Hi, clinics keep asking us for a plain, complete leg for people amputated above the knee, and all they can get is either crude or far too dear. I want a modular above-knee prosthesis of our own: socket, knee, shin and foot, about 400 a year, each socket made to its wearer's cast. The pattern leg is a right one for a wearer of up to 100 kg, with a size 22 foot (220 mm), 750 mm from the sole to the top of the socket. It must weigh no more than 3.2 kg and pass ISO 10328 at the 100 kg level.

Wearers walk on it all day, in sweat, dust and rain, but don't swim in it. The knee mustn't buckle when the heel lands, yet it has to bend at least 100 degrees for sitting and kneeling, and be no wider than 75 mm under trousers. No batteries, and no belt round the waist. People also want to cross their legs and change shoes with it on, so the shin should swing aside on a one-finger release of under 20 N, and otherwise take 40 Nm of twist. Clinics must be able to swap in standard modular parts: 16 mm pyramid couplings with four M8 screws, 30 mm tubes, M10 foot bolts, M36 x 1.5 socket threads. They want at least 6 degrees of tilt each way at every coupling.

Aim for 1,200 euros a leg in parts and labour. We have plaster and fitting rooms, ovens, a laminating bench, printers and a general machine shop, and the usual outside foundries, forges, moulders, sheet-metal firms, grinders, heat treaters and platers.

---

## What a 100 kg wearer does to the leg

Two loads rule: 1000 N under the ball of the foot, 95 mm ahead of the shin's axis, and 1000 N under the heel, 25 mm behind it. The first bends every coupling with 1000 N x 95 mm = 95 Nm. Twist adds 40 Nm.

| Question | Options | Decision |
|---|---|---|
| Knee | single pivot on the shin's axis; locked knee; hydraulic or electronic; four-bar | Heel load folds the single pivot with 25 Nm. A locked knee walks stiffly. The third breaks the price, and electronics need a battery. Four-bar |
| Foot | hinged ankle; carbon spring; solid keel on a rubber heel | A hinge adds wearing parts, carbon adds cost. Keel and heel |
| Swinging the shin aside | joint below the knee; above it | Below, only the lower shin and foot turn. Above |
| Holding that joint | friction; sliding key | Friction would have to hold 40 Nm yet turn by hand. Key |
| Socket | all carbon laminate; formed sheet with a laminated end | Laminating it all takes more hand work. Formed sheet |
| Suspension | liner with a pin; suction | A liner is a wearing item to replace. Suction |

## Keeping the knee straight at heel strike

The lower axles stand 23.5 mm apart, the front links are 45 mm long and the rear link 34 mm. With the knee straight, their lines meet 217 mm above the lower axles and 67 mm behind the shin's axis. The heel load passes 42 mm ahead of that point, so it straightens the knee with 42 Nm.

Toe load is the pivots' worst walking case. About the lower rear axle it makes 1000 N x 102.5 mm, and the front links resist at 22 mm: 4.7 kN, or 2.3 kN a bush. On a 10 mm axle and 7.2 mm of bush that is 32 MPa. I use solid, greased phosphor bronze, since the pivots hardly turn under this load.

The extension stop is a screw in the rear link, bearing on a urethane bumper. At 1.6 kN and an estimated 900 N/mm it gives 1.8 mm, and no steel meets. At 110 degrees a heel on the upper body meets a ramp on the rear link. Kneeling puts an estimated 10 kN there.

## Swing without a motor

A spring inside the shin pushes a plunger up against a crank pin in the rear link. Beside the knee it would cost width. It gives about 20 N/mm, from 140 to 310 N over 8.4 mm: 225 N x 8.4 mm = 1.9 J, or 1.7 Nm averaged over 65 degrees. There the rear link turns back, so the spring stops straightening the knee and the wearer can sit. A lock nut and two disc springs on the upper front axle set the swing friction, estimated at 0.9 Nm. There are no motors, cables or hoses.

## Turning the shin aside

A 55 mm disc turns on a 22 mm spindle between two bronze rings. Toe load puts about 95 Nm / 27.5 mm = 3.5 kN on the retaining cap, whose M18 x 1 thread is drawn down with 30 Nm, about 8.3 kN. End play is 9.58 - 7.5 - 2 x 1 = 0.08 mm, so its eight faces are held to ±0.02 mm.

A hardened key slides outward into a parallel-sided notch. At 40 Nm it carries 1.9 kN and bends with about 110 MPa. Its spring needs 8 N to start and 14 N at full travel.

## Shin and couplings

M8 screws at 15 Nm press with about 9 kN on small flat tips, well over 250 MPa. Soft aluminium would dent, so pyramids and receivers are hardened stainless. The 30 x 2 mm tube sees 82 MPa, but its clamps can squeeze it with up to 400 MPa, which calls for 7075, or another maker's tube as strong.

A receiver pressed into the tube would leave the knee without its spring whenever a clinic fits another tube. So the tube receiver clamps round the tube, just as the clamp at the ankle does, and the spring's housing screws into the receiver itself. The housing is 22 mm across, and a 30 mm tube with 3 mm walls still leaves it 24 mm. This costs about 50 g.

## Foot

The keel is 39 mm deep round the bolt. At 50 mm ahead of the shin's axis it is about 26 mm deep and 38 mm wide, and toe load bends it with some 11 MPa. The heel cushion is 34 mm high and should give about 10 mm. A 34 mm washer spreads the foot bolt's 12.5 kN to 15 MPa, and a conical spring washer follows the nylon's creep.

## Joining a soft shell to a steel thread

The formed shell can't carry a thread, and its size varies. A steel anchor with three arms sits in its end, and carbon braid and acrylic resin fill the gap. A foam dam keeps resin off the anchor's clamp.

## Pieces and processes at 400 a year

| Pieces | Material | Process and what it asks |
|---|---|---|
| Knee bodies, links, foot adapter, anchor | stainless 420 | investment cast, since milling each from bar wastes metal and hours; blended corners; knee bores ground after hardening |
| Tube receiver, tube clamp, rotator base, disc, cap | stainless 420 | turned, milled, ground |
| Axles, plunger, piston, lock pin, stop screw | stainless 420 | turned, bearing diameters ground |
| Lock key | stainless 420 | milled, ground |
| Bushes, rings, guides | phosphor bronze | turned, pressed in |
| Pivot washers, valve poppet | stainless 304 | turned |
| Tube; clamp band | aluminium 7075-T6 | turned; milled |
| Spring housing, valve, lock button | aluminium 6061-T6 | turned |
| Spring adjuster | brass | turned |
| Keel | PA6-GF30 | milled from plate; too thick to mould soundly |
| Heel cushion; foot cover | natural rubber; foam | moulded; foamed round the keel |
| Kneecap; bumper | PA6; TPU | moulded; the kneecap's posts taper |
| Locking plugs | PA6 | turned |
| Socket | copolyester | vacuum-formed over the wearer's model, trimmed |
| Thrust washers, valve flap, resin dam | phenolic, silicone, foam | cut from sheet |
| Friction washer | spring steel 301 | cut from sheet |
| Distal pad | foam | moulded |
| Knee spring; lock and valve springs | spring steel; stainless 304 | coiled |

The other screws, the lock nut, dowels, disc springs, O-rings, the foot washers, the resin and its braid are bought.

## Building and adjusting it

Foam the foot round its keel and bolt on the adapter. Load the spring into the tube receiver from below, slip on the clamp band, then push in the tube and pinch it. Build the knee on its lower body, rear link first and front links last, then the rotator, turning each by hand once its cap is tight. Pour the socket's end, screw it on and pinch it.

The fitter tilts the couplings with their M8 screws, and reaches the spring adjuster up the tube, drawn from the lower clamp, without losing the couplings' tilt.

## Check against the brief

| Target | Verdict |
|---|---|
| 100 kg, ISO 10328 | to be tested; I watch the keel at the washer's recess, an estimated 24 MPa at 1000 N. Level P5 loads the toes with about 1.2 kN in the cyclic test, 2.1 kN in the proof test and at least 3.1 kN in the ultimate strength test. At 1.2 kN the foot plate needs 12 kN to stay down and its bolt keeps 11, so it needs a stronger clamp or a longer plate, and the other sums must be redone at these forces first |
| 750 mm high, 220 mm foot | met: 748.5 and 220 mm |
| 3.2 kg | to be weighed; design figure 2.55 kg, possibly 2.87 kg |
| No buckling at heel strike | met by geometry with the knee straight, until the load leans back 4 degrees from the shin (42 mm at 594 mm up); beyond that the wearer's hip must hold it; to be tested in walking |
| 100 degrees of bend | met: 110 |
| Knee under 75 mm wide | met: 64 mm over the friction stud |
| No battery, no belt | met; suction to be tested on each wearer |
| Release under 20 N | met by calculation: 14 N of spring force, with no twist on the joint |
| 40 Nm of twist | to be tested through the whole leg |
| Standard parts | interface sizes met; swapping met for tubes as strong as 7075, since both clamps take a plain 30 mm tube and the knee keeps its spring; softer tubes need a lower screw torque, not yet worked out; missed for the receiver under the knee, since another maker's has no spring: the buyer must say whether ours may be fixed there, or else the spring must move into the knee; partly missed for feet: another foot needs a pilot hole and two dowel holes, or its own adapter. The fitting guide, not yet written, must call for other feet on their makers' own pyramid adapters, their hold against 40 Nm of twist to be tested |
| 6 degrees of tilt | met: 7, with other screw lengths beyond 4 |
| Sweat, dust, rain | to be tested, once the bare knee spring and crank pin, the phosphated disc springs and the blackened screws, which would rust, are stainless or coated |
| 1,200 euros | not costed; the passive knee, castings and formed socket serve it, but quotes and labour hours must be added up before release |

Some weak spots aren't settled. The linkage is open, so grit reaches its greased bushes; they need seals, or a regreasing interval found by a dust test. Hardened 420 resists sweat less well than 304, so it needs passivating and a salt-spray test. The key's clearances leave about 0.4 degrees of twist; if wearers feel it, the key must fit closer. If all eight rotator faces sat at their limits, they would take 8 x 0.02 = 0.16 mm, twice the end play, and the joint would bind, hence the check by hand; a tight one gets a ring's flange faced thinner.

design.py (build123d, millimetres) builds the pieces and their assembly, and ends with product, the parts list, where each made piece names the folder of its shop programs. Its other words: bodies: what moves as one, the first standing still; joins: how the copies of a body hold; joints: a tree, each at 0 in the pose drawn; after: joints that move first; holds_by: the pair that keeps a setting, or hand, or load; lifted: off the floor for this move; stops: copies that meet at the end of a range; loops: pins that close a linkage; followers: pushed along until they touch; springs: their two ends; order: each copy with the way it comes from, and how far; show: about six seconds of the product at work; stands: false if it is held, hung or bolted down; mounted: what a wall, door or bench holds; comes_out: pulls right out; in_place: wound, tied or threaded where it sits; carries: the load of its use; yearly: how many are made in a year; spec: the ratings, loads, sizes and flows of such a product; drives: what moves each axis; tolerances: datums, sizes and fits that matter, by piece. Part 1 of 3:

FILE: design.py
"""Modular above-knee prosthesis, right leg: suction socket, rotation adapter, four-bar knee, tube, clamp and foot."""

import functools
import math
from bisect import bisect

from build123d import *

# The toes point to -x and the inner side to -y. A turned profile is a list of (diameter, z); a third number is the radius of the arc that ends there.

UP = (Align.CENTER, Align.CENTER, Align.MIN)
DOWN = (Align.CENTER, Align.CENTER, Align.MAX)
QUARTERS = (0, 90, 180, 270)
COARSE = {2.5: 0.45, 3: 0.5, 4: 0.7, 5: 0.8, 6: 1, 8: 1.25, 10: 1.5}  # pitches
FINE, WIDE_FINE = 1, 1.5  # pitches of the fine threads, to M20 and over it
FREE_PLAY = 0.08  # running fits, where a bush is pressed in or a bore is hardened
BLEND = 0.6  # inside corners of castings
PRESS, BUSH_PRESS = 0.02, 0.04  # holes for dowel pins are ground so much under, and bushes are turned so much over
LIGHT_PRESS = 0.01  # for a dowel pin in a thin, hard lug

# Heights over the floor
ANKLE_Z = 62  # centre of the foot's dome
KNEE_Z = 377.5  # the two lower axles


def polar(r, angle, z=0.0):
    return Vector(r * math.cos(math.radians(angle)), r * math.sin(math.radians(angle)), z)


def tan(angle):
    return math.tan(math.radians(angle))


def core(d, pitch=None):
    """The tap drill of a metric thread."""
    return round(d - (pitch or COARSE[d]) + 0.01, 1) if d > 3 else d - COARSE[d]


def heading(v):
    return math.degrees(math.atan2(v.Y, v.X))


# Pyramid and receiver: the standard coupling of modular limbs, 16 mm pyramid and four M8 screws
DOME_R = 22
PYRAMID_W, PYRAMID_ANGLE, PYRAMID_CORNER, ROOT_CORNER, ROOT_FILLET = 16, 14, 4.4, 1.5, 1.2
PYRAMID_ROOT, PYRAMID_TOP = 20, 31.5  # from the dome's centre
RIM = 16.5  # from the dome's centre to the receiver's rim
GRIP_Z = 26.3  # where the screws bear
GRIP_R = PYRAMID_W / 2 - (PYRAMID_TOP - GRIP_Z) * tan(PYRAMID_ANGLE)
WINDOW, WINDOW_R, WINDOW_FROM, WINDOW_DEPTH = 25.2, 8, 2.2, 16.2  # it flares as the pyramid does, which leaves the screws most thread
RECEIVER_BORE = 19
SEAT = [(2 * math.sqrt(DOME_R**2 - RIM**2), 0), (RECEIVER_BORE, math.sqrt(DOME_R**2 - RECEIVER_BORE**2 / 4) - RIM, -DOME_R)]
GRIP_M, GRIP_SCREW = 8, 12  # the hardened wall gives them 5.5 to 6.5 of thread; beyond 4 degrees of tilt the fitter takes a longer screw on one side and a shorter on the other
GRIP_HOLE = (2, 22)  # from and to, along the screw from its tip

# Foot: size 22. Its outline at each height, from the heel along the inner side to the toes and back along the outer side
FOOT_TOP = 76
FOOT_LEVELS = [
    (0, [(44, 5), (35, -6), (9, -5), (-38, 2), (-90, -21), (-115, -18), (-124, -1), (-114, 22), (-88, 33), (-36, 28), (11, 23), (37, 17)]),
    (4, [(54, 5), (42, -13), (10, -15), (-38, -13), (-92, -31), (-127, -25), (-137, -1), (-124, 28), (-91, 42), (-36, 36), (12, 31), (45, 23)]),
    (13, [(59, 5), (46, -17), (11, -24), (-38, -25), (-93, -37), (-131, -27), (-140, -1), (-126, 30), (-92, 45), (-36, 40), (13, 34), (49, 27)]),
    (25, [(58, 5), (46, -18), (12, -26), (-35, -27), (-85, -34), (-117, -24), (-125, -4), (-112, 23), (-82, 37), (-32, 37), (14, 33), (48, 26)]),
    (39, [(55, 4), (44, -17), (13, -26), (-25, -27), (-64, -26), (-87, -17), (-93, -3), (-83, 14), (-59, 26), (-23, 32), (15, 31), (46, 23)]),
    (56, [(51, 3), (41, -16), (15, -26), (-15, -27), (-41, -21), (-57, -11), (-62, 1), (-55, 14), (-39, 24), (-13, 30), (17, 30), (42, 21)]),
    (FOOT_TOP, [(48, 2), (39, -16), (16, -26), (-8, -27), (-27, -21), (-37, -11), (-40, 1), (-36, 14), (-25, 24), (-6, 30), (18, 29), (40, 20)]),
]
FOOT_WIDEST = 14
TOES = [  # root, tip, width at the root and at the tip, height as a share of the width
    ((-98, -21, 14), (-161, -16, 13), 30, 22, 0.85),
    ((-102, 1, 17), (-157, 5, 13), 17, 14, 0.95),
    ((-100, 12, 16), (-151, 16, 12), 16, 13, 0.95),
    ((-96, 23, 15), (-141, 27, 12), 15, 13, 0.95),
    ((-86, 34, 14), (-129, 36, 12), 15, 12, 0.95),
]
CLEFT_AT, CLEFT_SIZE, CLEFT_TURN = (-135, -7, 29), (17, 3.4, 13), -10  # the hollow beside the big toe
RECESS_GAP, RECESS_BACK = 0.7, 25
FOOT_LIP, FOOT_LIP_H = 0.7, 2.5  # the rim round the top

# Keel: a solid beam from the ankle to the ball, over a rubber heel cushion, as in a SACH foot
KEEL_TOP, KEEL_UNDER, KEEL_W, KEEL_EDGE = 66, 40, 38, 3
KEEL_BELLY = 27  # the beam keeps its depth past the bolt, where it bends most, and only then steps up over the cushion
KEEL_FRONT, KEEL_BACK, KEEL_CORNER = -27, 39, 11
KEEL_PROFILE = [  # x, z, corner radius
    (KEEL_FRONT, KEEL_TOP, 0), (KEEL_BACK, KEEL_TOP, 8), (KEEL_BACK, KEEL_UNDER, 0), (22, KEEL_UNDER, 5.5), (21, KEEL_BELLY, 0), (-22, KEEL_BELLY, 20),
    (-40, 19, 50), (-95, 10, 60), (-119, 10, 4), (-117, 18, 4), (-47, 44, 50),
]
CUSHION_LEVELS = [(6, 33, 3, 30, 32, 12), (KEEL_UNDER, 29, 2, 20, 28, 7)]  # z, centre x and y, length, width, corner radius; 1000 N squeeze it by about 10
CUSHION_CORE, CUSHION_CORE_DEPTH = 8, 24
BOLT_D, BOLT_HOLE, BOLT_LENGTH, BOLT_SEAT, BOLT_PASSAGE = 10, 11, 45, KEEL_BELLY + 1, 24  # the standard M10 foot bolt
BOLT_WASHER_D, BOLT_WASHER = 34, 3  # moulded in under the keel. At 25 Nm the bolt clamps the keel with 12.5 kN and 15 MPa; 10 kN keep the plate down under the toe load
BOLT_SPRING = (23, 10.5, 2.5, 2.8)  # outside, hole, thickness, fitted height: a conical washer, 3.2 high when free, keeps 11 kN as the nylon creeps
WASHER_POCKET, WASHER_Z = BOLT_WASHER_D + 0.2, BOLT_SEAT - BOLT_WASHER
PILOT_D, PILOT_H, PILOT_SEAT = 15, 12, 13  # the adapter's pilot only locates it, and ends in air
PILOT_FIT = PILOT_D - 0.1
DOWEL_D, DOWEL_L, DOWELS_X, DOWEL_SLIP, DOWEL_IN = 6, 16, (-15, 15), 6.1, 6  # they take the foot's twist
DOWEL_DEPTH, DOWEL_ROOM = DOWEL_IN + 0.5, DOWEL_L - DOWEL_IN + 1

# Foot adapter, from the dome's centre
PLATE_Z, PLATE_T, PLATE_W, PLATE_FRONT, PLATE_BACK, PLATE_R = KEEL_TOP - ANKLE_Z, 6, 42, -26, 22, 3
ADAPTER_THREAD, ADAPTER_DRILLED = 16.5, 19

# Tube, 30 x 2, with its receiver and clamp
TUBE_D, TUBE_WALL = 30, 2
CLAMP_Z = ANKLE_Z + RIM
CLAMP_H, CLAMP_FLOOR, CLAMP_D, COLLAR_D, CLAMP_BORE = 57.5, 18, 34, 33, 30.05
CLAMP_SLIT, SLIT_FROM = 2.5, 25
BAND_Z, BAND_H, BAND_D = 32.5, 12.5, 38
BAND_SCREW_X, BAND_LUG_R, BAND_LUG_W, BAND_FILLET, BAND_CORNER = 20, 5, 17, 3.2, 4.5
BAND_THREAD, BAND_SCREW, BAND_HOLE, BAND_SEAT_D, BAND_SEAT = 5, 16, 5.3, 9, 8
CLAMP_OUTSIDE = [(31, 0), (35, 4, -8), (35, 12), (CLAMP_D, 16), (CLAMP_D, BAND_Z), (COLLAR_D - FREE_PLAY, BAND_Z), (COLLAR_D - FREE_PLAY, CLAMP_H - 0.6), (COLLAR_D - 1.2, CLAMP_H)]
CLAMP_INSIDE = [(CLAMP_BORE + 0.6, CLAMP_H), (CLAMP_BORE, CLAMP_H - 0.3), (CLAMP_BORE, CLAMP_FLOOR), (RECEIVER_BORE, CLAMP_FLOOR)]
LOWER_DOME = 3  # its centre, over the lower axles
RECEIVER_Z = KNEE_Z + LOWER_DOME - RIM
RECEIVER_D, RECEIVER_FLOOR = 35, 30  # its thick floor holds the spring's housing, so that any plain 30 mm tube will do
RECEIVER_DEEPER = RECEIVER_FLOOR - CLAMP_FLOOR  # past the floor it has the tube clamp's collar
RECEIVER_END = CLAMP_H + RECEIVER_DEEPER
RECEIVER_OUTSIDE = [(32, 0), (RECEIVER_D, 3, -6), (RECEIVER_D, 11), (CLAMP_D, 15)] + [(d, z + RECEIVER_DEEPER) for d, z in CLAMP_OUTSIDE[4:]]
RECEIVER_COLLAR = [(d, z + RECEIVER_DEEPER) for d, z in CLAMP_INSIDE[2::-1]]
TUBE_Z = CLAMP_Z + CLAMP_FLOOR
TUBE_L = RECEIVER_Z - RECEIVER_FLOOR - TUBE_Z
TUBE_OUTSIDE = [(TUBE_D - 1, 0), (TUBE_D, 0.5), (TUBE_D, TUBE_L - 0.5), (TUBE_D - 1, TUBE_L)]

# Knee linkage: (rearward, upward) from the tube's axis at the lower axles
LOWER_FRONT, LOWER_REAR, UPPER_FRONT, UPPER_REAR = Vector(-16, 0), Vector(7.5, 0), Vector(0, 42), Vector(16.5, 33)
FLEXION = 110
FRONT_L, REAR_L = (UPPER_FRONT - LOWER_FRONT).length, (UPPER_REAR - LOWER_REAR).length
FRONT_ANGLE, REAR_ANGLE = heading(UPPER_FRONT - LOWER_FRONT), heading(UPPER_REAR - LOWER_REAR)


def link_swing(flexion):
    """How far the front and the rear link have swung forward at that flexion."""
    top = (UPPER_REAR - UPPER_FRONT).rotate(Axis.Z, -flexion)
    reach = LOWER_REAR - top - LOWER_FRONT
    front = heading(reach) + math.degrees(math.acos((FRONT_L**2 + reach.length**2 - REAR_L**2) / (2 * FRONT_L * reach.length)))
    return front - FRONT_ANGLE, heading(LOWER_FRONT + polar(FRONT_L, front) + top - LOWER_REAR) - REAR_ANGLE


REAR_SWING = max(link_swing(flexion)[1] for flexion in range(FLEXION))  # here the spring has its dead point

# Knee bodies and links
BODY_W, HUB_W, FORK_W = 30, 32, 18.5
BARREL_W = HUB_W - 0.3  # the lower hub has end play, so that the front links press on the upper one alone
BARREL_R, CHEEK_R, TOP_R, TOP_HUB = 10.5, 9.5, 8.5, 16
LOWER_RIM_D, POCKET_FLOOR, POCKET_FRONT = 33, -9, -7.5
UPPER_DOME, UPPER_RIM_D, UPPER_TOP = -5, 32, 9  # from the upper front axle
UPPER_BACK, UPPER_WAIST, UPPER_HEEL = (11, UPPER_TOP), (12.5, 2), (18, 0)
NOSE_GAP, NOSE_L, NOSE_T, NOSE_FRONT_L = 10.5, 25, 10, 16  # the nose's cheeks stand so far before the rear link's centre line
LINK_Y, LINK_T, LINK_EDGE = 19.5, 5, 1  # the upper rear screws pass between the front links with 0.8 to spare
EYE_H, EYE_STEP = 2.5, 0.7  # bosses on the links' backs give the bushes their length
RECESS_FROM, RECESS_TO, RECESS_MARGIN, RECESS_DEPTH = 13, 35, 2.6, 1.4
RIB_L, RIB_W, RIB_H = 15, 4.5, 1.2  # in the recess
REAR_W, REAR_T, REAR_R = 18, 13, 8.5
CRANK_R, CRANK_LUG_R, CRANK_D, CRANK_L = 9, 4, 4, 16
CRANK_ANGLE = 180 - REAR_SWING / 2  # the pin swings evenly about the level
CRANK = polar(CRANK_R, CRANK_ANGLE - REAR_ANGLE)
CRANK_SLOT, CRANK_SLOT_TOP = 7.4, 7

# Pivots: an axle that is fast in the inner member, and runs in two flanged bushes. A slotted screw draws a washer tight on each of its ends
AXLE_D, AXLE_PLAY, AXLE_FLAT, AXLE_FLAT_W, AXLE_THREAD, AXLE_DRILLED, AXLE_CHAMFER = 10, 0.03, 3.3, 6, 9, 11, 0.3
WAIST, WAIST_R = (8, -AXLE_FLAT_W / 2, AXLE_FLAT_W / 2), 1.5  # in the rear axles; the plunger's head passes the lower one there
BUSH_D, BUSH_FLANGE, BUSH_WALL = 12, 14, 1  # solid bronze, greased: the toe load puts 2.3 kN on a front bush and 1.9 on a rear one, 32 and 34 MPa, while the pivots hardly turn
BUSH_BORE, BUSH_LEAD, BUSH_MOUTH, END_PLAY = AXLE_D + BUSH_PRESS, 0.4, 12.6, 0.05  # the bore closes to size as the bush is pressed in; the seat's chamfer clears its fillet
SINK = 1.2  # recesses in the outer faces
THRUST_D, THRUST_HOLE, THRUST_T = 16, 10.2, 1  # phenolic laminate, between the front links and the bodies
WASHER_D, SMALL_WASHER_D, WASHER_T, WASHER_HOLE, WASHER_GAP = 15, 14, 2.1, 5.5, 0.4
HEAD_D, HEAD_LAND, HEAD_DOME, HEAD_SLOT, HEAD_SLOT_DEPTH, AXLE_SCREW = 9.3, 0.55, 1.2, 1.2, 2, 10  # ISO 2010 M5
EYE_Y, FRONT_FACE, REAR_FACE = LINK_Y - EYE_H, LINK_Y + LINK_T, BODY_W / 2
FRONT_FLANGE, REAR_FLANGE = FRONT_FACE - SINK + BUSH_WALL, REAR_FACE - SINK + BUSH_WALL
FRONT_BUSH_L, REAR_BUSH_L = FRONT_FLANGE - EYE_Y - 2 * END_PLAY, REAR_FLANGE - FORK_W / 2 - END_PLAY
FRONT_END, REAR_END = FRONT_FLANGE + 2 * END_PLAY, REAR_FLANGE + END_PLAY  # half the axles' lengths
BUSH_INSIDE = [(BUSH_BORE + 0.6, 0), (BUSH_BORE, 0.3)]
WASHER_INSIDE = [(HEAD_D, WASHER_T), (WASHER_HOLE, WASHER_T - (HEAD_D - WASHER_HOLE) / 2), (WASHER_HOLE, 0)]
AXLE_M, AXLE_MOUTH, LOCK_SCREW, LOCK_SCREW_L = 5, 5.6, 4, 5
LOWER_LOCK_WAY, REAR_LOCK_WAY = 150, REAR_ANGLE - 90

# Swing friction: on the upper front axle, which turns one way through the whole bend. A lock nut and two disc springs at its outer end
# draw both front links against their thrust washers and the upper body; the keyed washer keeps the nut from turning.
# This axle's set screw is locked a hair off its flat, so that the axle is keyed but floats, and both sides follow their wear
STUD_M, STUD_FLATS, STUD_FROM, STUD_THREAD, STUD_TO = 6, 5, FRONT_FLANGE - 0.3, FRONT_FLANGE + 2, 35.5
FRICTION_T, FRICTION_PLAY = 1.5, 0.2
CUPPED_D, CUPPED_HOLE, CUPPED_T, CUPPED_H = 12.5, 6.2, 0.5, 0.7  # 0.85 high when free: 190 N and 0.9 Nm, of which the knee feels 0.9 at 30 degrees and 0.55 at 60; the nut sets up to 1.4
NUT_FLATS, NUT_HEX, NUT_H = 10, 5.2, 7

# Kneecap: the right half of its outline, from the top; it sits on the slanted front of the upper body
KNEECAP_AT, KNEECAP_LEAN = Vector(-12, -5), 6
KNEECAP_OUTLINE = [(0, 13.5), (8, 13), (13.5, 9), (15, -1), (12.5, -11), (7, -16.5), (0, -18)]
KNEECAP_H, KNEECAP_PEAK, KNEECAP_WALL = 12, -4, 2.5
KNEECAP_BOSS, KNEECAP_BORE, KNEECAP_FLOOR, KNEECAP_SCREW = 9, 5.8, 3.5, 8
PEG_D, PEG_L, PEG_Y, PEG_HOLE, PEG_DEPTH = 3, 2.5, -9.5, 3.3, 3
KNEECAP_M, KNEECAP_THREAD, KNEECAP_DRILLED = 3, 5.5, 7
UPPER_LOCK_WAY = 180 - KNEECAP_LEAN

# Extension stop: the screw's head bears on a urethane bumper alone, 90 Shore A and 900 N/mm. The toe load (1.6 kN) squeezes it by 1.8, and a swing
# of 1.2 J by 1.6; the head's far rim then still stands 2 off the steel
STOP_DOWN, STOP_D, STOP_L, STOP_HEAD, STOP_HEAD_T, STOP_FACE = 15.5, 10, 12, 17.6, 2.5, 9.7  # its face, before the rear link's centre line
STOP_AT = REAR_L - STOP_DOWN
KEY, KEY_FLATS, KEY_DEPTH, KEY_DRILLED = 4, 4.05, 3.5, 4.3
BUMPER_D, BUMPER_H, BUMPER_SEAT, BUMPER_FOOT = 16, 8, 3, 16.3
FORK_FRONT, FORK_ROOF = STOP_FACE + BUMPER_H - BUMPER_SEAT, -10  # the room in which it bulges: before the link's centre line, and from the upper front axle
PLUG_D, PLUG_FIT, PLUG_L = 3, 3.1, 2  # a nylon plug in the thread keeps the stop screw and the spring adjuster where they are set
PLUG = [(PLUG_D - 0.4, 0), (PLUG_FIT, 0.4), (PLUG_FIT, PLUG_L)]
STOP_OUTSIDE = [(STOP_D - 1.4, 0), (STOP_D, 0.7), (STOP_D, STOP_L), (STOP_HEAD, STOP_L), (STOP_HEAD, STOP_L + STOP_HEAD_T)]
STOP_RELIEF = (8.6, STOP_L - 1.6, STOP_L)
BUMPER = [(BUMPER_FOOT - 0.8, 0), (BUMPER_FOOT, 0.5), (BUMPER_FOOT, BUMPER_SEAT), (BUMPER_D, BUMPER_SEAT), (BUMPER_D - 0.2, BUMPER_H)]

# Flexion stop: a heel on the upper body meets a ramp on the rear link's back, on a plane through their axle and 13.6 to 18 from it.
# Kneeling with 117 Nm puts 10 kN and 250 MPa on it, and 2.8 kN on a bush at most
RAMP_R, RAMP_ANGLE, RAMP_LAND, RAMP_END, HEEL_GAP = 18, 30, 2, 25, 0.3
RAMP_TOP = polar(RAMP_R, RAMP_ANGLE)  # down the link, and behind its centre line

# Extension assist: the crank pin pushes a plunger down through the lower pyramid
PISTON_Z = 17  # under the tube receiver's rim
PLUNGER_D, PLUNGER_HEAD, PLUNGER_HEAD_T, PLUNGER_CROWN = 5, 6.2, 2, 15
GUIDE_D, GUIDE_Z = 7, LOWER_DOME - PYRAMID_TOP
GUIDE_L = POCKET_FLOOR - GUIDE_Z
PLUNGER_ROD, PLUNGER_STROKE = PLUNGER_D - FREE_PLAY, 2 * polar(CRANK_R, CRANK_ANGLE).Y
PLUNGER_TIP, PLUNGER_TOP = LOWER_DOME - RIM - PISTON_Z, PLUNGER_STROKE / 2 - CRANK_D / 2
PLUNGER = [(0, PLUNGER_TIP), (PLUNGER_ROD, PLUNGER_TIP + PLUNGER_CROWN - math.sqrt(PLUNGER_CROWN**2 - PLUNGER_ROD**2 / 4), -PLUNGER_CROWN),
           (PLUNGER_ROD, PLUNGER_TOP - PLUNGER_HEAD_T), (PLUNGER_HEAD, PLUNGER_TOP - PLUNGER_HEAD_T), (PLUNGER_HEAD, PLUNGER_TOP)]
GUIDE = [(GUIDE_D - 0.5, 0), (GUIDE_D + BUSH_PRESS, 0.6), (GUIDE_D + BUSH_PRESS, GUIDE_L)]

# Its piston, spring and housing, measured down from the tube receiver's rim. They sit in the receiver, so that the pyramid keeps its whole tilt
ASSIST_SPRING = dict(wire=2.8, outer=15, active_coils=17, free_length=77, fitted_length=70)  # 20 N/mm: 1.75 Nm in the mean over the first 60 degrees
HOUSING_D, HOUSING_BORE, HOUSING_M, HOUSING_NECK, HOUSING_TOP = 22, 16.2, 20, 12, WINDOW_DEPTH + 0.2
LIP_D, LIP_UNDER, PISTON_LIFT = 14.5, HOUSING_TOP + 1.2, 0.6  # with the knee off, the piston rises so far, and the housing's lip then holds the spring
PISTON_D, PISTON_NOSE, PISTON_SHOULDER, PISTON_L, SPRING_PILOT = HOUSING_BORE - FREE_PLAY, LIP_D - 0.3, LIP_UNDER + PISTON_LIFT, 12, 8
SPRING_Z = PISTON_Z + PISTON_L
ADJUSTER_D, ADJUSTER_L, ADJUSTER_STEM, ADJUSTER_Z = 18, 10, 20, SPRING_Z + ASSIST_SPRING["fitted_length"]
HOUSING_THREAD, HOUSING_END = ADJUSTER_Z - 4, ADJUSTER_Z + ADJUSTER_L + 5
PISTON = [(PISTON_NOSE - 0.6, PISTON_Z), (PISTON_NOSE, PISTON_Z + 0.3), (PISTON_NOSE, PISTON_SHOULDER), (PISTON_D - 0.6, PISTON_SHOULDER), (PISTON_D, PISTON_SHOULDER + 0.8),
          (PISTON_D, SPRING_Z - 0.5), (PISTON_D - 1, SPRING_Z), (SPRING_PILOT + 1, SPRING_Z), (SPRING_PILOT, SPRING_Z + 0.5, 0.5), (SPRING_PILOT, SPRING_Z + 3.5), (SPRING_PILOT - 1, SPRING_Z + 4)]
HOUSING_OUTSIDE = [(RECEIVER_BORE - 0.9, HOUSING_TOP), (RECEIVER_BORE - 0.3, HOUSING_TOP + 0.3), (RECEIVER_BORE - 0.3, RECEIVER_FLOOR - HOUSING_NECK), (HOUSING_M, RECEIVER_FLOOR - HOUSING_NECK + 0.65),
                   (HOUSING_M, RECEIVER_FLOOR), (HOUSING_D, RECEIVER_FLOOR), (HOUSING_D, HOUSING_END)]
HOUSING_INSIDE = [(LIP_D, HOUSING_TOP), (LIP_D, LIP_UNDER), (HOUSING_BORE - 0.2, LIP_UNDER), (HOUSING_BORE - 0.2, LIP_UNDER + 0.5), (HOUSING_BORE, LIP_UNDER + 0.5), (HOUSING_BORE, HOUSING_THREAD - 4),
                  (core(ADJUSTER_D, FINE), HOUSING_THREAD - 4), (core(ADJUSTER_D, FINE), HOUSING_THREAD), (ADJUSTER_D, HOUSING_THREAD), (ADJUSTER_D, HOUSING_END)]
HOUSING_RELIEF = (18.6, RECEIVER_FLOOR - 2, RECEIVER_FLOOR)
ADJUSTER = [(SPRING_PILOT - 1, -ADJUSTER_STEM), (SPRING_PILOT, 0.5 - ADJUSTER_STEM), (SPRING_PILOT, 0), (ADJUSTER_D - 1.4, 0), (ADJUSTER_D, 0.7), (ADJUSTER_D, ADJUSTER_L - 0.7), (ADJUSTER_D - 1.4, ADJUSTER_L)]

# Rotation adapter, measured up from its receiver's rim
ROTATOR_Z = KNEE_Z + UPPER_FRONT.Y + UPPER_DOME + RIM
ROTATOR_COLLAR, DISC_D, DISC_UNDER, DISC_TOP = 33, 55, 10, 24.5
DISC_LINES, LINE_W, LINE_DEPTH = (14.5, 19), 0.5, 0.3
FLANGE_D, FLANGE_UNDER, FLANGE_TOP, ROTATOR_HUB, HUB_TOP, SPINDLE_D = 46.6, 11.8, 17.5, 31.6, 22, 22
SPINDLE_ROOT = 0.8  # the fillet at its foot, which the rings' lead-in clears
TRACK_D, TRACK_FLOOR = 40.6, 13.3
RING_D, RING_T, RING_SLEEVE, RING_L = 30, 1, 25, 4
WEB_UNDER, WEB_TOP, SEAT_CHAMFER = HUB_TOP + RING_T, 30.5, 0.6  # the chamfers clear the fillets under the rings' flanges
ROTATOR_PLAY, THRUST_BAND = 0.08, 0.02  # its end play, and plus or minus on each face that sets it
SPINDLE_TOP = WEB_TOP + RING_T + ROTATOR_PLAY  # ground to its height over the hub; the cap is drawn down on it with 30 Nm, so its thread stays preloaded and the end play stays set
BOSS_D, BOSS_TOP, CAP_BORE = 36, 38.5, 30.5  # the standard socket thread, M36 x 1.5
CAP_SHANK, CAP_SHANK_L, CAP_GROOVE, CAP_GROOVE_W, CAP_NECK, CAP_NECK_R = 18, 11.8, 28, 2, 16.6, 0.5
CAP_D, CAP_T, CAP_KEY, CAP_FLATS = CAP_BORE - 0.5, 5, 8, 8.05
BASE_OUTSIDE = [(ROTATOR_COLLAR - 1, 0), (ROTATOR_COLLAR, 0.5), (ROTATOR_COLLAR, FLANGE_UNDER), (FLANGE_D, FLANGE_UNDER), (FLANGE_D, FLANGE_TOP), (ROTATOR_HUB, FLANGE_TOP),
                (ROTATOR_HUB, HUB_TOP), (SPINDLE_D - FREE_PLAY + 2 * SPINDLE_ROOT, HUB_TOP), (SPINDLE_D - FREE_PLAY, HUB_TOP + SPINDLE_ROOT, SPINDLE_ROOT),
                (SPINDLE_D - FREE_PLAY, SPINDLE_TOP - 0.3), (SPINDLE_D - 0.6, SPINDLE_TOP)]
DISC_OUTSIDE = [(DISC_D - 0.8, DISC_UNDER), (DISC_D, DISC_UNDER + 0.4), (DISC_D, DISC_TOP - 0.4), (DISC_D - 0.8, DISC_TOP), (BOSS_D, DISC_TOP), (BOSS_D, BOSS_TOP - 1), (BOSS_D - 2, BOSS_TOP)]
DISC_INSIDE = [(FLANGE_D + 0.8, DISC_UNDER), (FLANGE_D + 0.8, FLANGE_TOP + 0.3), (ROTATOR_HUB + 0.8, FLANGE_TOP + 0.3), (ROTATOR_HUB + 0.8, WEB_UNDER),
               (RING_SLEEVE + 2 * SEAT_CHAMFER, WEB_UNDER), (RING_SLEEVE, WEB_UNDER + SEAT_CHAMFER), (RING_SLEEVE, WEB_TOP - SEAT_CHAMFER), (RING_SLEEVE + 2 * SEAT_CHAMFER, WEB_TOP),
               (CAP_BORE, WEB_TOP), (CAP_BORE, BOSS_TOP - 0.8), (CAP_BORE + 0.6, BOSS_TOP)]
BOSS_RELIEF = (33.8, DISC_TOP, DISC_TOP + 2.5)
RING_OUTSIDE = [(RING_D, 0), (RING_D, RING_T), (RING_SLEEVE + BUSH_PRESS, RING_T), (RING_SLEEVE + BUSH_PRESS, RING_L - 0.5), (RING_SLEEVE - 0.3, RING_L)]
RING_INSIDE = [(SPINDLE_D + 2 * SPINDLE_ROOT, 0), (SPINDLE_D, SPINDLE_ROOT), (SPINDLE_D, RING_L)]
CAP_OUTSIDE = [(CAP_SHANK - 1.4, -CAP_SHANK_L), (CAP_SHANK, 0.7 - CAP_SHANK_L), (CAP_SHANK, 0), (CAP_D, 0), (CAP_D, CAP_T - 0.3), (CAP_D - 0.6, CAP_T)]
CAP_RELIEF, CAP_SEAL = (CAP_NECK, -2, 0), (CAP_GROOVE, 1.2, 1.2 + CAP_GROOVE_W)  # the O-ring keeps grit out of the bearing; it holds no suction

# Its lock, measured outward from the axis
LOCK_WAY, LOCK_Z, LOCK_TRAVEL, LOCK_PIN_D = 120, 20.5, 3, 4
FINGER_W, FINGER_T, FINGER_R, FINGER_FROM, FINGER_TO = 8, 4, 23, TRACK_FLOOR + 0.3, 23.5  # a hardened key: 50 Nm bend it with 130 MPa
FINGER_SLOT, SLOT_CORNER, SLOT_TOP = FINGER_W + FREE_PLAY, 1.6, FINGER_TO + 0.1  # slot and notch have parallel flanks, and the slot's end stops the key, so it can't wedge
BUTTON_D, BUTTON_FROM, BUTTON_TO, BUTTON_POCKET, POCKET_R = 15.5, 27.7, 43.5, 16, 24.5
BUTTON_BORE, BUTTON_SEAT, BUTTON_HOLE, BUTTON_DRILLED = 10.4, 36.5, 3.9, 5.3  # pressed on the pin
SLEEVE_SHANK, SLEEVE_MOUTH, SLEEVE_FLANGE, SLEEVE_NOSE, SLEEVE_BOSS = 6, 6.6, 10, 7, 9.6  # a bronze guide, pressed into the disc, reaches out inside the button and holds the pin over 2.5 diameters
SLEEVE_FROM, SLEEVE_SEAT, SLEEVE_SPRING, SLEEVE_TO = 23.5, 27, 28, BUTTON_SEAT - LOCK_TRAVEL
LOCK_M, LOCK_SHANK, LOCK_PIN_END, LOCK_PIN_TIP = 3, LOCK_PIN_D - FREE_PLAY, FINGER_R - FINGER_T + 0.1, BUTTON_SEAT + 4.5
LOCK_PIN = [(LOCK_M - 0.8, LOCK_PIN_END), (LOCK_M, LOCK_PIN_END + 0.4), (LOCK_M, FINGER_R), (LOCK_SHANK, FINGER_R), (LOCK_SHANK, LOCK_PIN_TIP - 0.5), (LOCK_SHANK - 0.4, LOCK_PIN_TIP)]
LOCK_PIN_RELIEF = (2.3, FINGER_R - 1.3, FINGER_R)
LOCK_GUIDE = [(SLEEVE_SHANK - 0.3, SLEEVE_FROM), (SLEEVE_SHANK + BUSH_PRESS, SLEEVE_FROM + 0.3), (SLEEVE_SHANK + BUSH_PRESS, SLEEVE_SEAT), (SLEEVE_FLANGE, SLEEVE_SEAT),
              (SLEEVE_FLANGE, SLEEVE_SPRING), (SLEEVE_NOSE, SLEEVE_SPRING), (SLEEVE_NOSE, SLEEVE_TO - 0.4), (SLEEVE_NOSE - 0.8, SLEEVE_TO)]
BUTTON = [(BUTTON_D - 4, BUTTON_FROM), (BUTTON_D, BUTTON_FROM + 2.5), (BUTTON_D, BUTTON_TO - BUTTON_D / 2), (0, BUTTON_TO, -BUTTON_D / 2)]
LOCK_SPRING = dict(wire=0.8, outer=9.4, active_coils=3, free_length=13, fitted_length=BUTTON_SEAT - SLEEVE_SPRING)  # 8 N out, 14 N pressed

# Socket, measured up from the disc
SOCKET_Z = ROTATOR_Z + DISC_TOP
SOCKET_WALL = 5
SOCKET_ROWS = [  # height, front, back, inner side, outer side
    (-6, -16, 16, -16, 16), (0, -22, 22, -22, 22), (14, -34, 34, -34, 34), (34, -47, 47, -47, 47), (50, -53, 53, -53, 53), (68, -56, 56, -56, 56), (110, -60, 60, -59, 58.5),
    (140, -61.5, 65, -61, 60), (175, -62.5, 70, -64, 61), (205, -63.3, 76, -67, 61.8), (235, -64.1, 81, -70, 62.6), (310, -66, 88, -73, 64.5),
]
SOCKET_LEVELS = range(-6, 313, 6)
SHELF_X, SHELF_FROM, SHELF_TO, SHELF_DRAFT, SHELF_BLEND = 62.5, 198, 232, 1.5, 2  # the back wall is flat, and flares out at its top into a seat for the ischium, 18 deep
BRIM = [240, 254, 282, 293, 283, 259, 243, 232, 220, 203, 205, 222]  # its height at every 30 degrees, from the back over the outer side
BRIM_CROWN, CROWN_SPREAD = 1.5, 1.4  # the rounded edge falls away so far to each side of the wall
VALVE_WAY, VALVE_DIP, VALVE_Z, VALVE_R = -81, 18, 43, 49.5
PAD_FLAT, PAD_BLEND, SPOT_D, SPOT_DEPTH = 18, 36, 36.4, 0.4

# Lamination anchor: a closed crown that carries three arms, over a clamp collar
ANCHOR_D, ANCHOR_FROM, ANCHOR_TO, ANCHOR_TURN, ANCHOR_GAP = 41, 0.3, 15, -10, 0.25
ARM_UNDER, ARM_T = 2, 3.5  # the laminate passes under the arms, and takes up the formed shell's tolerance
ARM_R, ARM_ROOT, ARM_TOP, ARM_HOLE, ARM_HOLE_R, ARM_WAYS = 44, 10, 34, 6, 30.5, (90, 200, 340)
ARM = [(10, 9, 0), (19, 11, 4), (26, 13, 6), (ARM_R, 14, 0)]  # half an arm: out, across, corner radius
LUG_R, LUG_Z, LUG_D, LUG_L, ANCHOR_SLIT = 21.5, 4.1, 7.4, 26, 1.6
CROSS_SLIT_Z, CROSS_SLIT, CROSS_SLIT_END = 8.4, 1.2, 3  # it frees two tongues of 80 degrees from the crown
PINCH_M, PINCH_HOLE, PINCH_SCREW = 4, 4.3, 25  # at 4 Nm it draws them on the thread with 5 kN, which holds 85 Nm
LUG_WINDOW_W, LUG_WINDOW_FROM, LUG_WINDOW_TO, LUG_WINDOW_H = LUG_L + 1, 17.5, 26, 8.5
DAM_D, DAM_Z, DAM_T, DAM_EAR = 47, LUG_Z + LUG_D / 2, 3, 0.4  # a foam ring, squeezed into the shell, keeps the resin off the tongues, the slits and the window

# Anchor laminate: carbon braid is laid under and over the arms, and resin is poured in from the brim, round a silicone plug; dummies shut the thread and the valve seat meanwhile.
# It buries the arms, shuts the socket's end, and holds on 20000 mm2 of the shell, where the toe load makes 0.3 MPa of shear
BEDDED = 0.05  # where one piece is bonded on another
LAMINATE_FLOOR, LAMINATE_TOP = 20, 80
LAMINATE_ROWS = [(LAMINATE_FLOOR, 21), (30, 28.5), (40, 35.5), (50, 42), (65, 48), (LAMINATE_TOP, 51)]  # its inside: height, radius
PAD_TO, PAD_BOWL, PAD_LAND, PAD_RIM = 33, 27, 3, 2  # a cushion on it

# Valve, measured outward from the socket's wall
VALVE_FLANGE, VALVE_STEP, VALVE_SPIGOT, VALVE_THREAD, VALVE_IN, VALVE_TOP = 36, 30.5, 28, 24, -9, 4.5
VALVE_SEAL_D, VALVE_SEAL_DEPTH = 27.6, 1.2
GRIP_D, GRIP_FROM, GRIP_TO, LOBE_R, FLANK_R = 29, 6, 9.5, 5, 26
VALVE_BOSS, VALVE_BOSS_TOP, VALVE_MOUTH, VALVE_CHAMBER, VALVE_FLOOR, VALVE_WEB, VALVE_RECESS = 17, 13, 14.4, 13, 2.5, 0, 15
STEM_D, STEM_HOLE, VENT_D, VENT_R, VENTS, VALVE_TRAVEL = 3.4, 4.4, 1.2, 4.9, 6, 2
PUSH_D, PUSH_FROM, PUSH_TO, PUSH_HUB, PUSH_HUB_Z, PUSH_THREAD, PUSH_DRILLED = 13.6, 11, 14, 4.6, 6.5, 5.2, 5.9
PUSH_DOME, PUSH_DOME_H = 8, 1.4
AIRWAY_W, AIRWAY_ANGLE, AIRWAY_DEPTH, LOBES = 4, 60, 1.5, (0, 120, 240)  # three gaps in the ledge let air pass the pressed button
AIRWAY_R = (VALVE_MOUTH - AIRWAY_W) / 2 - 0.05
POPPET_D, POPPET_T, POPPET_Z, POPPET_SEAL, POPPET_M, POPPET_TIP = 9, 1.5, VALVE_WEB - 1.32, 5, 2.5, PUSH_HUB_Z + 4.5
POPPET_LAND = POPPET_SEAL + 0.1  # stretches its O-ring, which so stays on
FLAP_D, FLAP_HOLE, FLAP_T = 12.5, 4.6, 0.5
VALVE_SEAT_OUTSIDE = [(VALVE_SPIGOT - 0.8, VALVE_IN), (VALVE_SPIGOT - 0.1, VALVE_IN + 0.4), (VALVE_SPIGOT - 0.1, 0), (VALVE_FLANGE, 0), (VALVE_FLANGE, 1.2), (VALVE_FLANGE - 2.6, 2.5, -1.3),
                      (VALVE_STEP, 2.5), (VALVE_STEP, VALVE_TOP - 0.3), (VALVE_STEP - 0.6, VALVE_TOP)]
VALVE_SEAT_INSIDE = [(VALVE_SEAL_D, VALVE_TOP), (VALVE_SEAL_D, VALVE_TOP - VALVE_SEAL_DEPTH), (VALVE_THREAD, VALVE_TOP - VALVE_SEAL_DEPTH), (VALVE_THREAD, VALVE_IN)]
VALVE_OUTSIDE = [(VALVE_THREAD - 2, VALVE_IN), (VALVE_THREAD, VALVE_IN + 1), (VALVE_THREAD, VALVE_TOP), (GRIP_D, VALVE_TOP), (GRIP_D, GRIP_TO - 0.8), (GRIP_D - 1.6, GRIP_TO),
                 (VALVE_BOSS, GRIP_TO), (VALVE_BOSS, VALVE_BOSS_TOP - 0.4), (VALVE_BOSS - 0.8, VALVE_BOSS_TOP)]
VALVE_INSIDE = [(VALVE_MOUTH, VALVE_BOSS_TOP), (VALVE_MOUTH, PUSH_FROM - VALVE_TRAVEL), (VALVE_CHAMBER, PUSH_FROM - VALVE_TRAVEL), (VALVE_CHAMBER, VALVE_FLOOR),
                (STEM_HOLE, VALVE_FLOOR), (STEM_HOLE, VALVE_WEB), (VALVE_RECESS, VALVE_WEB), (VALVE_RECESS, VALVE_IN)]
VALVE_RELIEF = (21.8, 1.2, 3.2)
PUSH = [(PUSH_HUB, PUSH_HUB_Z), (PUSH_HUB, PUSH_FROM), (PUSH_D, PUSH_FROM), (PUSH_D, PUSH_TO - PUSH_DOME_H - 0.4), (PUSH_D - 0.8, PUSH_TO - PUSH_DOME_H),
        (PUSH_DOME, PUSH_TO - PUSH_DOME_H), (0, PUSH_TO, -(PUSH_DOME**2 / 4 + PUSH_DOME_H**2) / (2 * PUSH_DOME_H))]
POPPET = [(POPPET_D, POPPET_Z - POPPET_T), (POPPET_D, POPPET_Z), (POPPET_LAND, POPPET_Z), (POPPET_LAND, POPPET_Z + 0.9), (STEM_D, POPPET_Z + 1.75), (STEM_D, PUSH_HUB_Z),
          (POPPET_M, PUSH_HUB_Z), (POPPET_M, POPPET_TIP - 0.3), (POPPET_M - 0.6, POPPET_TIP)]
POPPET_RELIEF = (1.9, PUSH_HUB_Z, PUSH_HUB_Z + 1.3)
VALVE_SPRING = dict(wire=0.6, outer=6, active_coils=5, free_length=13.5, fitted_length=PUSH_FROM - VALVE_FLOOR - FLAP_T)  # 8 N shut, against 1 N of suction

SIDE = Plane.XZ  # sketches of the side view; its normal points to -y
VALVE_OUT = polar(math.cos(math.radians(VALVE_DIP)), VALVE_WAY, -math.sin(math.radians(VALVE_DIP)))
VALVE_PAD = Plane(polar(VALVE_R, VALVE_WAY, VALVE_Z), x_dir=polar(1, VALVE_WAY + 90), z_dir=VALVE_OUT)
VALVE_FACE = VALVE_PAD.offset(-SPOT_DEPTH)
LOCK_LINE = Plane((0, 0, LOCK_Z), x_dir=(0, 0, -1), z_dir=(1, 0, 0))


# Sketches and features that several pieces share


def turned(profile):
    """Half the section of a turned profile, closed along the axis."""
    points = [(d / 2, z, *arc) for d, z, *arc in profile]
    points = [(0, points[0][1])] * bool(points[0][0]) + points + [(0, points[-1][1])] * bool(points[-1][0])
    with BuildSketch(SIDE) as sketch:
        with BuildLine():
            for a, b in zip(points, points[1:] + points[:1]):
                RadiusArc(a[:2], b[:2], b[2]) if len(b) > 2 else Line(a[:2], b[:2])
        make_face()
    return sketch.sketch


def groove(d, z0, z1, outer):
    return SIDE * Face(Wire.make_polygon([(d / 2, z0), (outer / 2 + 1, z0), (outer / 2 + 1, z1), (d / 2, z1)]))


def round_groove(d, z0, z1, outer, corner):
    return SIDE * rounded([(d / 2, z0, corner), (outer / 2 + 1, z0, 0), (outer / 2 + 1, z1, 0), (d / 2, z1, corner)])


def blind(d, depth, drilled=None, z=0.0, way=-1, point=140):
    """The profile of a blind hole that begins at z; a tapped one is drilled deeper than its thread."""
    steps = [(d, 0), (d, depth)] + ([(core(d), depth), (core(d), drilled)] if drilled else [])
    steps.append((0, steps[-1][1] + steps[-1][0] / 2 / tan(point / 2)))
    return [(across, z + way * deep) for across, deep in steps]


def drilled_at(plane, profile):
    return plane * Solid.revolve(turned(profile).face(), 360, Axis.Z)


def in_side(at, way, y=0.0):
    """A plane at a point of the side view, whose normal points that way in it."""
    out = polar(1, way)
    return Plane((at.X, y, at.Y), x_dir=(0, 1, 0), z_dir=(out.X, 0, out.Y))


def hull(*circles):
    """Two circles, (centre, radius), and their common tangents."""
    (a, ra), (b, rb) = circles
    way, open_by = heading(b - a), math.degrees(math.acos((ra - rb) / (b - a).length))
    with BuildSketch() as sketch:
        with BuildLine():
            ThreePointArc(a + polar(ra, way + open_by), a - polar(ra, way), a + polar(ra, way - open_by))
            Line(a + polar(ra, way - open_by), b + polar(rb, way - open_by))
            ThreePointArc(b + polar(rb, way - open_by), b + polar(rb, way), b + polar(rb, way + open_by))
            Line(b + polar(rb, way + open_by), a + polar(ra, way + open_by))
        make_face()
    return sketch.sketch


def rounded(corners):
    """An outline through (x, y, corner radius)."""
    with BuildSketch() as sketch:
        add(Face(Wire.make_polygon([c[:2] for c in corners])))
        for x, y, r in corners:
            if r:
                fillet(sketch.vertices().sort_by_distance((x, y, 0))[0], r)
    return sketch.sketch


def row_at(rows, s):
    """The row at s, on curves that pass smoothly through the given rows."""
    k = min(max(bisect([r[0] for r in rows], s) - 1, 0), len(rows) - 2)
    before, a, b, after = rows[max(k - 1, 0)], rows[k], rows[k + 1], rows[min(k + 2, len(rows) - 1)]
    h = b[0] - a[0]
    t = (s - a[0]) / h
    return [(1 + 2 * t) * (1 - t) ** 2 * p + t * t * (3 - 2 * t) * q + h * t * (1 - t) * ((1 - t) * (q - o) / (b[0] - before[0]) - t * (r - p) / (after[0] - a[0]))
            for o, p, q, r in zip(before[1:], a[1:], b[1:], after[1:])]


def closed(points):
    return Wire([Edge.make_spline(points, periodic=True, parameters=list(range(len(points) + 1)))])


def pyramid(rim_d, rim_z):
    """Dome and pyramid about the dome's centre, standing on a round rim."""
    root = PYRAMID_W - 2 * (PYRAMID_TOP - PYRAMID_ROOT) * tan(PYRAMID_ANGLE)
    edge, crown = (math.sqrt(DOME_R**2 - d**2 / 4) for d in (rim_d, root / 2))
    with BuildPart() as part:
        for z, width, corner in ((PYRAMID_ROOT, root, ROOT_CORNER), (PYRAMID_TOP, PYRAMID_W, PYRAMID_CORNER)):
            with BuildSketch(Plane.XY.offset(z)):
                RectangleRounded(width, width, corner)
        loft(ruled=True)
        revolve(turned([(rim_d, rim_z), (rim_d, edge), (root / 2, crown, -DOME_R)]), Axis.Z)
        fillet(part.edges().filter_by_position(Axis.Z, PYRAMID_ROOT, DOME_R), ROOT_FILLET)
    return part.part


def grip_line(way):
    """In a receiver: the plane of a set screw's tip, with its normal outward along the screw."""
    return Plane(polar(GRIP_R, way, GRIP_Z - RIM), x_dir=polar(1, way + 90), z_dir=polar(1, way, -tan(PYRAMID_ANGLE)))


def receiver_room():
    """What is cut from every receiver: the window for the pyramid and the four M8 holes."""
    with BuildPart() as room:
        with BuildSketch(Plane((0, 0, WINDOW_DEPTH), x_dir=(1, 0, 0), z_dir=(0, 0, -1))):
            RectangleRounded(WINDOW, WINDOW, WINDOW_R)
        extrude(amount=WINDOW_DEPTH - WINDOW_FROM, taper=PYRAMID_ANGLE)
        with Locations(*(grip_line(way).offset(GRIP_HOLE[0]) for way in QUARTERS)):
            Cylinder(GRIP_M / 2, GRIP_HOLE[1] - GRIP_HOLE[0], align=UP)
    return room.part


def bush_seat(washer, thickness):
    """The profile of a bush's seat and its washer's recess, from the outer face inward."""
    return [(washer + WASHER_GAP, 1), (washer + WASHER_GAP, -SINK), (BUSH_MOUTH, -SINK), (BUSH_D, (BUSH_D - BUSH_MOUTH) / 2 - SINK), (BUSH_D, -thickness - 0.1)]


def cheek_seat():
    return bush_seat(WASHER_D, (BODY_W - FORK_W) / 2)


def pivot_end(at, face, side):
    return Plane((at.X, side * face, at.Y), x_dir=(1, 0, 0), z_dir=(0, side, 0))


def coil(wire, outer, fitted_length, **_):
    with BuildPart() as spring:
        Cylinder(outer / 2, fitted_length, align=UP)
        Cylinder(outer / 2 - wire, fitted_length, align=UP, mode=Mode.SUBTRACT)
    return spring.part


# Foot


def toe(root, tip, wide, narrow, flat):
    length = math.dist(root, tip)
    nose = length - narrow / 2
    with BuildPart() as part:
        with BuildSketch():
            with BuildLine():
                Polyline((length, 0), (0, 0), (0, wide / 2), (nose, narrow / 2))
                TangentArc((nose, narrow / 2), (length, 0), tangent=(nose, (narrow - wide) / 2))
            make_face()
        revolve(axis=Axis.X)
        scale(by=(1, 1, flat), about=(0, 0, 0))
    way = (Vector(tip) - Vector(root)).normalized()
    return Plane(root, x_dir=way, z_dir=way.cross(Vector(0, 0, -1).cross(way))) * part.part


def cleft():
    with BuildPart() as part:
        Sphere(1, rotation=(0, 90, 0))
        scale(by=CLEFT_SIZE, about=(0, 0, 0))
    return Pos(CLEFT_AT) * Rot(0, 0, CLEFT_TURN) * part.part

@functools.cache
def foot_body():
    rows = [(k, z, *(v for p in points for v in p)) for k, (z, points) in enumerate(FOOT_LEVELS)]
    levels = [row_at(rows, k / 3) for k in range(3 * len(rows) - 2)]
    _, *ankle = row_at(rows, len(rows) - 1 - FOOT_LIP_H / (FOOT_TOP - FOOT_LEVELS[-2][0]))
    with BuildPart() as foot:
        add(Solid.make_loft([closed([Vector(x, y, z) for x, y in zip(xy[::2], xy[1::2])]) for z, *xy in levels]))
        lip = closed([Vector(x, y, FOOT_TOP) + Vector(x, y).normalized() * FOOT_LIP for x, y in zip(ankle[::2], ankle[1::2])])
        extrude(Face(lip), FOOT_LIP_H, dir=(0, 0, -1))
        for sizes in TOES:
            add(toe(*sizes))
        add(cleft(), mode=Mode.SUBTRACT)
    return foot.part


def plate_outline(gap=0.0, back=PLATE_BACK):
    half = PLATE_W / 2 + gap
    with BuildSketch() as sketch:
        with BuildLine():
            Polyline((PLATE_FRONT + PLATE_W / 2, -half), (back, -half), (back, half), (PLATE_FRONT + PLATE_W / 2, half))
            ThreePointArc((PLATE_FRONT + PLATE_W / 2, half), (PLATE_FRONT - gap, 0), (PLATE_FRONT + PLATE_W / 2, -half))
        make_face()
        fillet(sketch.vertices().group_by(Axis.X)[-1], PLATE_R)
    return sketch.sketch


def keel_body():
    with BuildPart() as keel:
        extrude(SIDE * rounded(KEEL_PROFILE), KEEL_W / 2, both=True)
        sides = [edge for face in keel.faces().filter_by(Plane.XZ) for edge in face.edges()]
        fillet([edge for edge in sides if edge.center().X < KEEL_FRONT or edge.center().Z < KEEL_UNDER + 1], KEEL_EDGE)  # so that they don't cut the foam
        with BuildSketch():
            Polygon((KEEL_BACK + 1, KEEL_W / 2 - KEEL_CORNER - 1), (KEEL_BACK + 1, KEEL_W / 2 + 1), (KEEL_BACK - KEEL_CORNER - 1, KEEL_W / 2 + 1), align=None)
            mirror(about=Plane.XZ)
        extrude(amount=KEEL_TOP, dir=(0, 0, 1), mode=Mode.SUBTRACT)
    return keel.part


def keel_with_washer():
    with BuildPart() as keel:
        add(keel_body())
        with Locations((0, 0, WASHER_Z)):
            Cylinder(WASHER_POCKET / 2, BOLT_WASHER, align=UP)
    return keel.part


def make_keel():
    with BuildPart() as keel:
        add(keel_body())
        Cylinder(WASHER_POCKET / 2, BOLT_SEAT, align=UP, mode=Mode.SUBTRACT)
        revolve(turned(blind(PILOT_D, PILOT_SEAT, z=KEEL_TOP)), Axis.Z, mode=Mode.SUBTRACT)
        Cylinder(BOLT_HOLE / 2, KEEL_TOP, align=UP, mode=Mode.SUBTRACT)
        for x in DOWELS_X:
            add(drilled_at(Pos(x, 0, KEEL_TOP), blind(DOWEL_SLIP, DOWEL_ROOM)), mode=Mode.SUBTRACT)
    return keel.part


def cushion_body():
    with BuildPart() as cushion:
        for z, x, y, *sizes in CUSHION_LEVELS:
            with BuildSketch(Plane.XY.offset(z)), Locations((x, y)):
                RectangleRounded(*sizes)
        loft(ruled=True)
    return cushion.part


def make_heel_cushion():
    with BuildPart() as cushion:
        add(cushion_body())
        add(keel_body(), mode=Mode.SUBTRACT)
        with Locations((*CUSHION_LEVELS[-1][1:3], KEEL_UNDER)):
            Cone(CUSHION_CORE / 2 - 0.5, CUSHION_CORE / 2, CUSHION_CORE_DEPTH, align=DOWN, mode=Mode.SUBTRACT)
    return cushion.part


def foot_openings():
    """The recess for the adapter, and the passage for its bolt."""
    with BuildPart() as openings:
        extrude(Pos(0, 0, KEEL_TOP) * plate_outline(RECESS_GAP, RECESS_BACK), FOOT_TOP - KEEL_TOP + 1, dir=(0, 0, 1))
        with Locations((0, 0, WASHER_Z)):
            Cylinder(BOLT_PASSAGE / 2, WASHER_Z + 1, align=DOWN)
    return openings.part


def make_foot_cover():
    with BuildPart() as cover:
        add(foot_body())
        add(keel_with_washer(), mode=Mode.SUBTRACT)
        add(cushion_body(), mode=Mode.SUBTRACT)
        add(foot_openings(), mode=Mode.SUBTRACT)
    return cover.part


def foot_adapter_casting(stock=0.0):
    with BuildPart() as adapter:
        extrude(Pos(0, 0, PLATE_Z - stock) * plate_outline(), PLATE_T + stock, dir=(0, 0, 1))
        add(pyramid(2 * math.sqrt(DOME_R**2 - (PLATE_Z + PLATE_T - 1) ** 2), PLATE_Z + 1))
        fillet(adapter.faces().filter_by(Plane.XY).sort_by_distance((0, PLATE_W, PLATE_Z + PLATE_T + 1))[0].inner_wires()[0].edges(), 2 * BLEND)
        with Locations((0, 0, PLATE_Z)):
            Cylinder(PILOT_FIT / 2 + stock, PILOT_H + stock, align=DOWN)
    return adapter.part


def make_foot_adapter():
    with BuildPart() as adapter:
        add(foot_adapter_casting())
        revolve(turned(blind(BOLT_D, ADAPTER_THREAD, ADAPTER_DRILLED, PLATE_Z - PILOT_H, 1)), Axis.Z, mode=Mode.SUBTRACT)
        for x in DOWELS_X:
            add(drilled_at(Pos(x, 0, 0), blind(DOWEL_D - PRESS, DOWEL_DEPTH, z=PLATE_Z, way=1)), mode=Mode.SUBTRACT)
    return adapter.part


# Shin


def make_tube_clamp():
    with BuildPart() as clamp:
        revolve(turned(CLAMP_OUTSIDE), Axis.Z)
        revolve(turned(SEAT + CLAMP_INSIDE[::-1]), Axis.Z, mode=Mode.SUBTRACT)
        add(receiver_room(), mode=Mode.SUBTRACT)
        with BuildSketch(Plane.YZ):
            SlotCenterPoint((0, CLAMP_H), (0, SLIT_FROM), CLAMP_SLIT)
        extrude(amount=CLAMP_D, mode=Mode.SUBTRACT)
    return clamp.part


def band_outline():
    with BuildSketch() as sketch:
        Circle(BAND_D / 2)
        Rectangle(BAND_SCREW_X + BAND_LUG_R, BAND_LUG_W, align=(Align.MIN, Align.CENTER))
        fillet(sketch.vertices().filter_by_position(Axis.X, 0, BAND_D / 2), BAND_FILLET)
    return sketch.sketch


def band_lug_end():
    """Seen along the pinch screw: what is cut away to round the lug."""
    with BuildSketch() as sketch:
        with Locations((BAND_SCREW_X, BAND_H / 2)):
            Rectangle(2 * BAND_LUG_R, 2 * BAND_H, align=(Align.MIN, Align.CENTER))
            RectangleRounded(2 * BAND_LUG_R, BAND_H, BAND_CORNER, mode=Mode.SUBTRACT)
    return sketch.sketch


def make_clamp_band():
    with BuildPart() as band:
        extrude(band_outline(), BAND_H)
        extrude(SIDE * band_lug_end(), BAND_LUG_W, both=True, mode=Mode.SUBTRACT)
        Cylinder(COLLAR_D / 2, BAND_H, align=UP, mode=Mode.SUBTRACT)
        Box(BAND_D, CLAMP_SLIT, BAND_H, align=(Align.MIN, Align.CENTER, Align.MIN), mode=Mode.SUBTRACT)
        screw = Plane((BAND_SCREW_X, 0, BAND_H / 2), z_dir=(0, 1, 0))
        add(drilled_at(screw, [(BAND_THREAD, -BAND_D / 2), (BAND_THREAD, 0), (BAND_HOLE, 0), (BAND_HOLE, BAND_SEAT), (BAND_SEAT_D, BAND_SEAT), (BAND_SEAT_D, BAND_D / 2)]), mode=Mode.SUBTRACT)
    return band.part


def make_tube():
    with BuildPart() as tube:
        revolve(turned(TUBE_OUTSIDE), Axis.Z)
        Cylinder(TUBE_D / 2 - TUBE_WALL, TUBE_L, align=UP, mode=Mode.SUBTRACT)
    return tube.part


def make_tube_receiver():
    with BuildPart() as receiver:
        revolve(turned(RECEIVER_OUTSIDE), Axis.Z)
        revolve(turned(SEAT + [(RECEIVER_BORE, WINDOW_DEPTH), (HOUSING_M, WINDOW_DEPTH), (HOUSING_M, RECEIVER_FLOOR)] + RECEIVER_COLLAR), Axis.Z, mode=Mode.SUBTRACT)
        add(receiver_room(), mode=Mode.SUBTRACT)
        with BuildSketch(Plane.YZ):
            SlotCenterPoint((0, RECEIVER_END), (0, SLIT_FROM + RECEIVER_DEEPER), CLAMP_SLIT)
        extrude(amount=CLAMP_D, mode=Mode.SUBTRACT)
    return receiver.part


# Knee


def lower_pocket():
    """Room for the rear link and its stop screw, swung right forward."""
    way = REAR_ANGLE + REAR_SWING
    ahead = LOWER_REAR + polar(NOSE_GAP + 0.5, way + 90)
    foot, top = ahead + polar((POCKET_FRONT - ahead.X) / polar(1, way).X, way), ahead + polar(BODY_W, way)
    with BuildPart() as pocket:
        with BuildSketch(SIDE):
            Polygon((POCKET_FRONT, POCKET_FLOOR), (BODY_W, POCKET_FLOOR), (BODY_W, top.Y), top, foot, align=None)
        extrude(amount=FORK_W / 2, both=True)
        fillet([e for e in pocket.edges() if e.center().X < BODY_W / 2 and e.center().Z < top.Y - 1], BLEND)
    return pocket.part


def lower_casting(stock=0.0):
    with BuildPart() as body:
        extrude(SIDE * hull((LOWER_FRONT, BARREL_R), (LOWER_REAR, CHEEK_R)), BODY_W / 2, both=True)
        with Locations(pivot_end(LOWER_FRONT, 0, 1)):
            Cylinder(BARREL_R, BARREL_W + 2 * stock)
        add(Pos(0, 0, LOWER_DOME) * Rot(180, 0, 0) * pyramid(LOWER_RIM_D, LOWER_DOME - POCKET_FLOOR))
        add(lower_pocket(), mode=Mode.SUBTRACT)
    return body.part


def make_lower_body():
    with BuildPart() as body:
        add(lower_casting())
        with Locations(pivot_end(LOWER_FRONT, 0, 1)):
            Cylinder(AXLE_D / 2, HUB_W, mode=Mode.SUBTRACT)
        for side in (-1, 1):
            add(drilled_at(pivot_end(LOWER_REAR, REAR_FACE, side), cheek_seat()), mode=Mode.SUBTRACT)
        with Locations(in_side(LOWER_FRONT, LOWER_LOCK_WAY)):
            Cylinder(LOCK_SCREW / 2, BARREL_R + 1, align=UP, mode=Mode.SUBTRACT)
        with Locations((0, 0, GUIDE_Z)):
            Cylinder(GUIDE_D / 2, GUIDE_L, align=UP, mode=Mode.SUBTRACT)
    return body.part


def beside_rear_link(down, ahead, swing=0.0):
    """In the upper body: the point so far down the rear link and so far before it, once the link has swung by that much."""
    return UPPER_REAR - UPPER_FRONT + Vector(-down, ahead).rotate(Axis.Z, REAR_ANGLE + swing)


def kneecap_face():
    return Location(in_side(KNEECAP_AT, UPPER_LOCK_WAY)) * Rot(0, 0, 180)


def bumper_floor():
    """In the upper body: the floor of the bumper's pocket, with its normal toward the rear link."""
    return in_side(beside_rear_link(STOP_DOWN, STOP_FACE + BUMPER_H), REAR_ANGLE - 90)
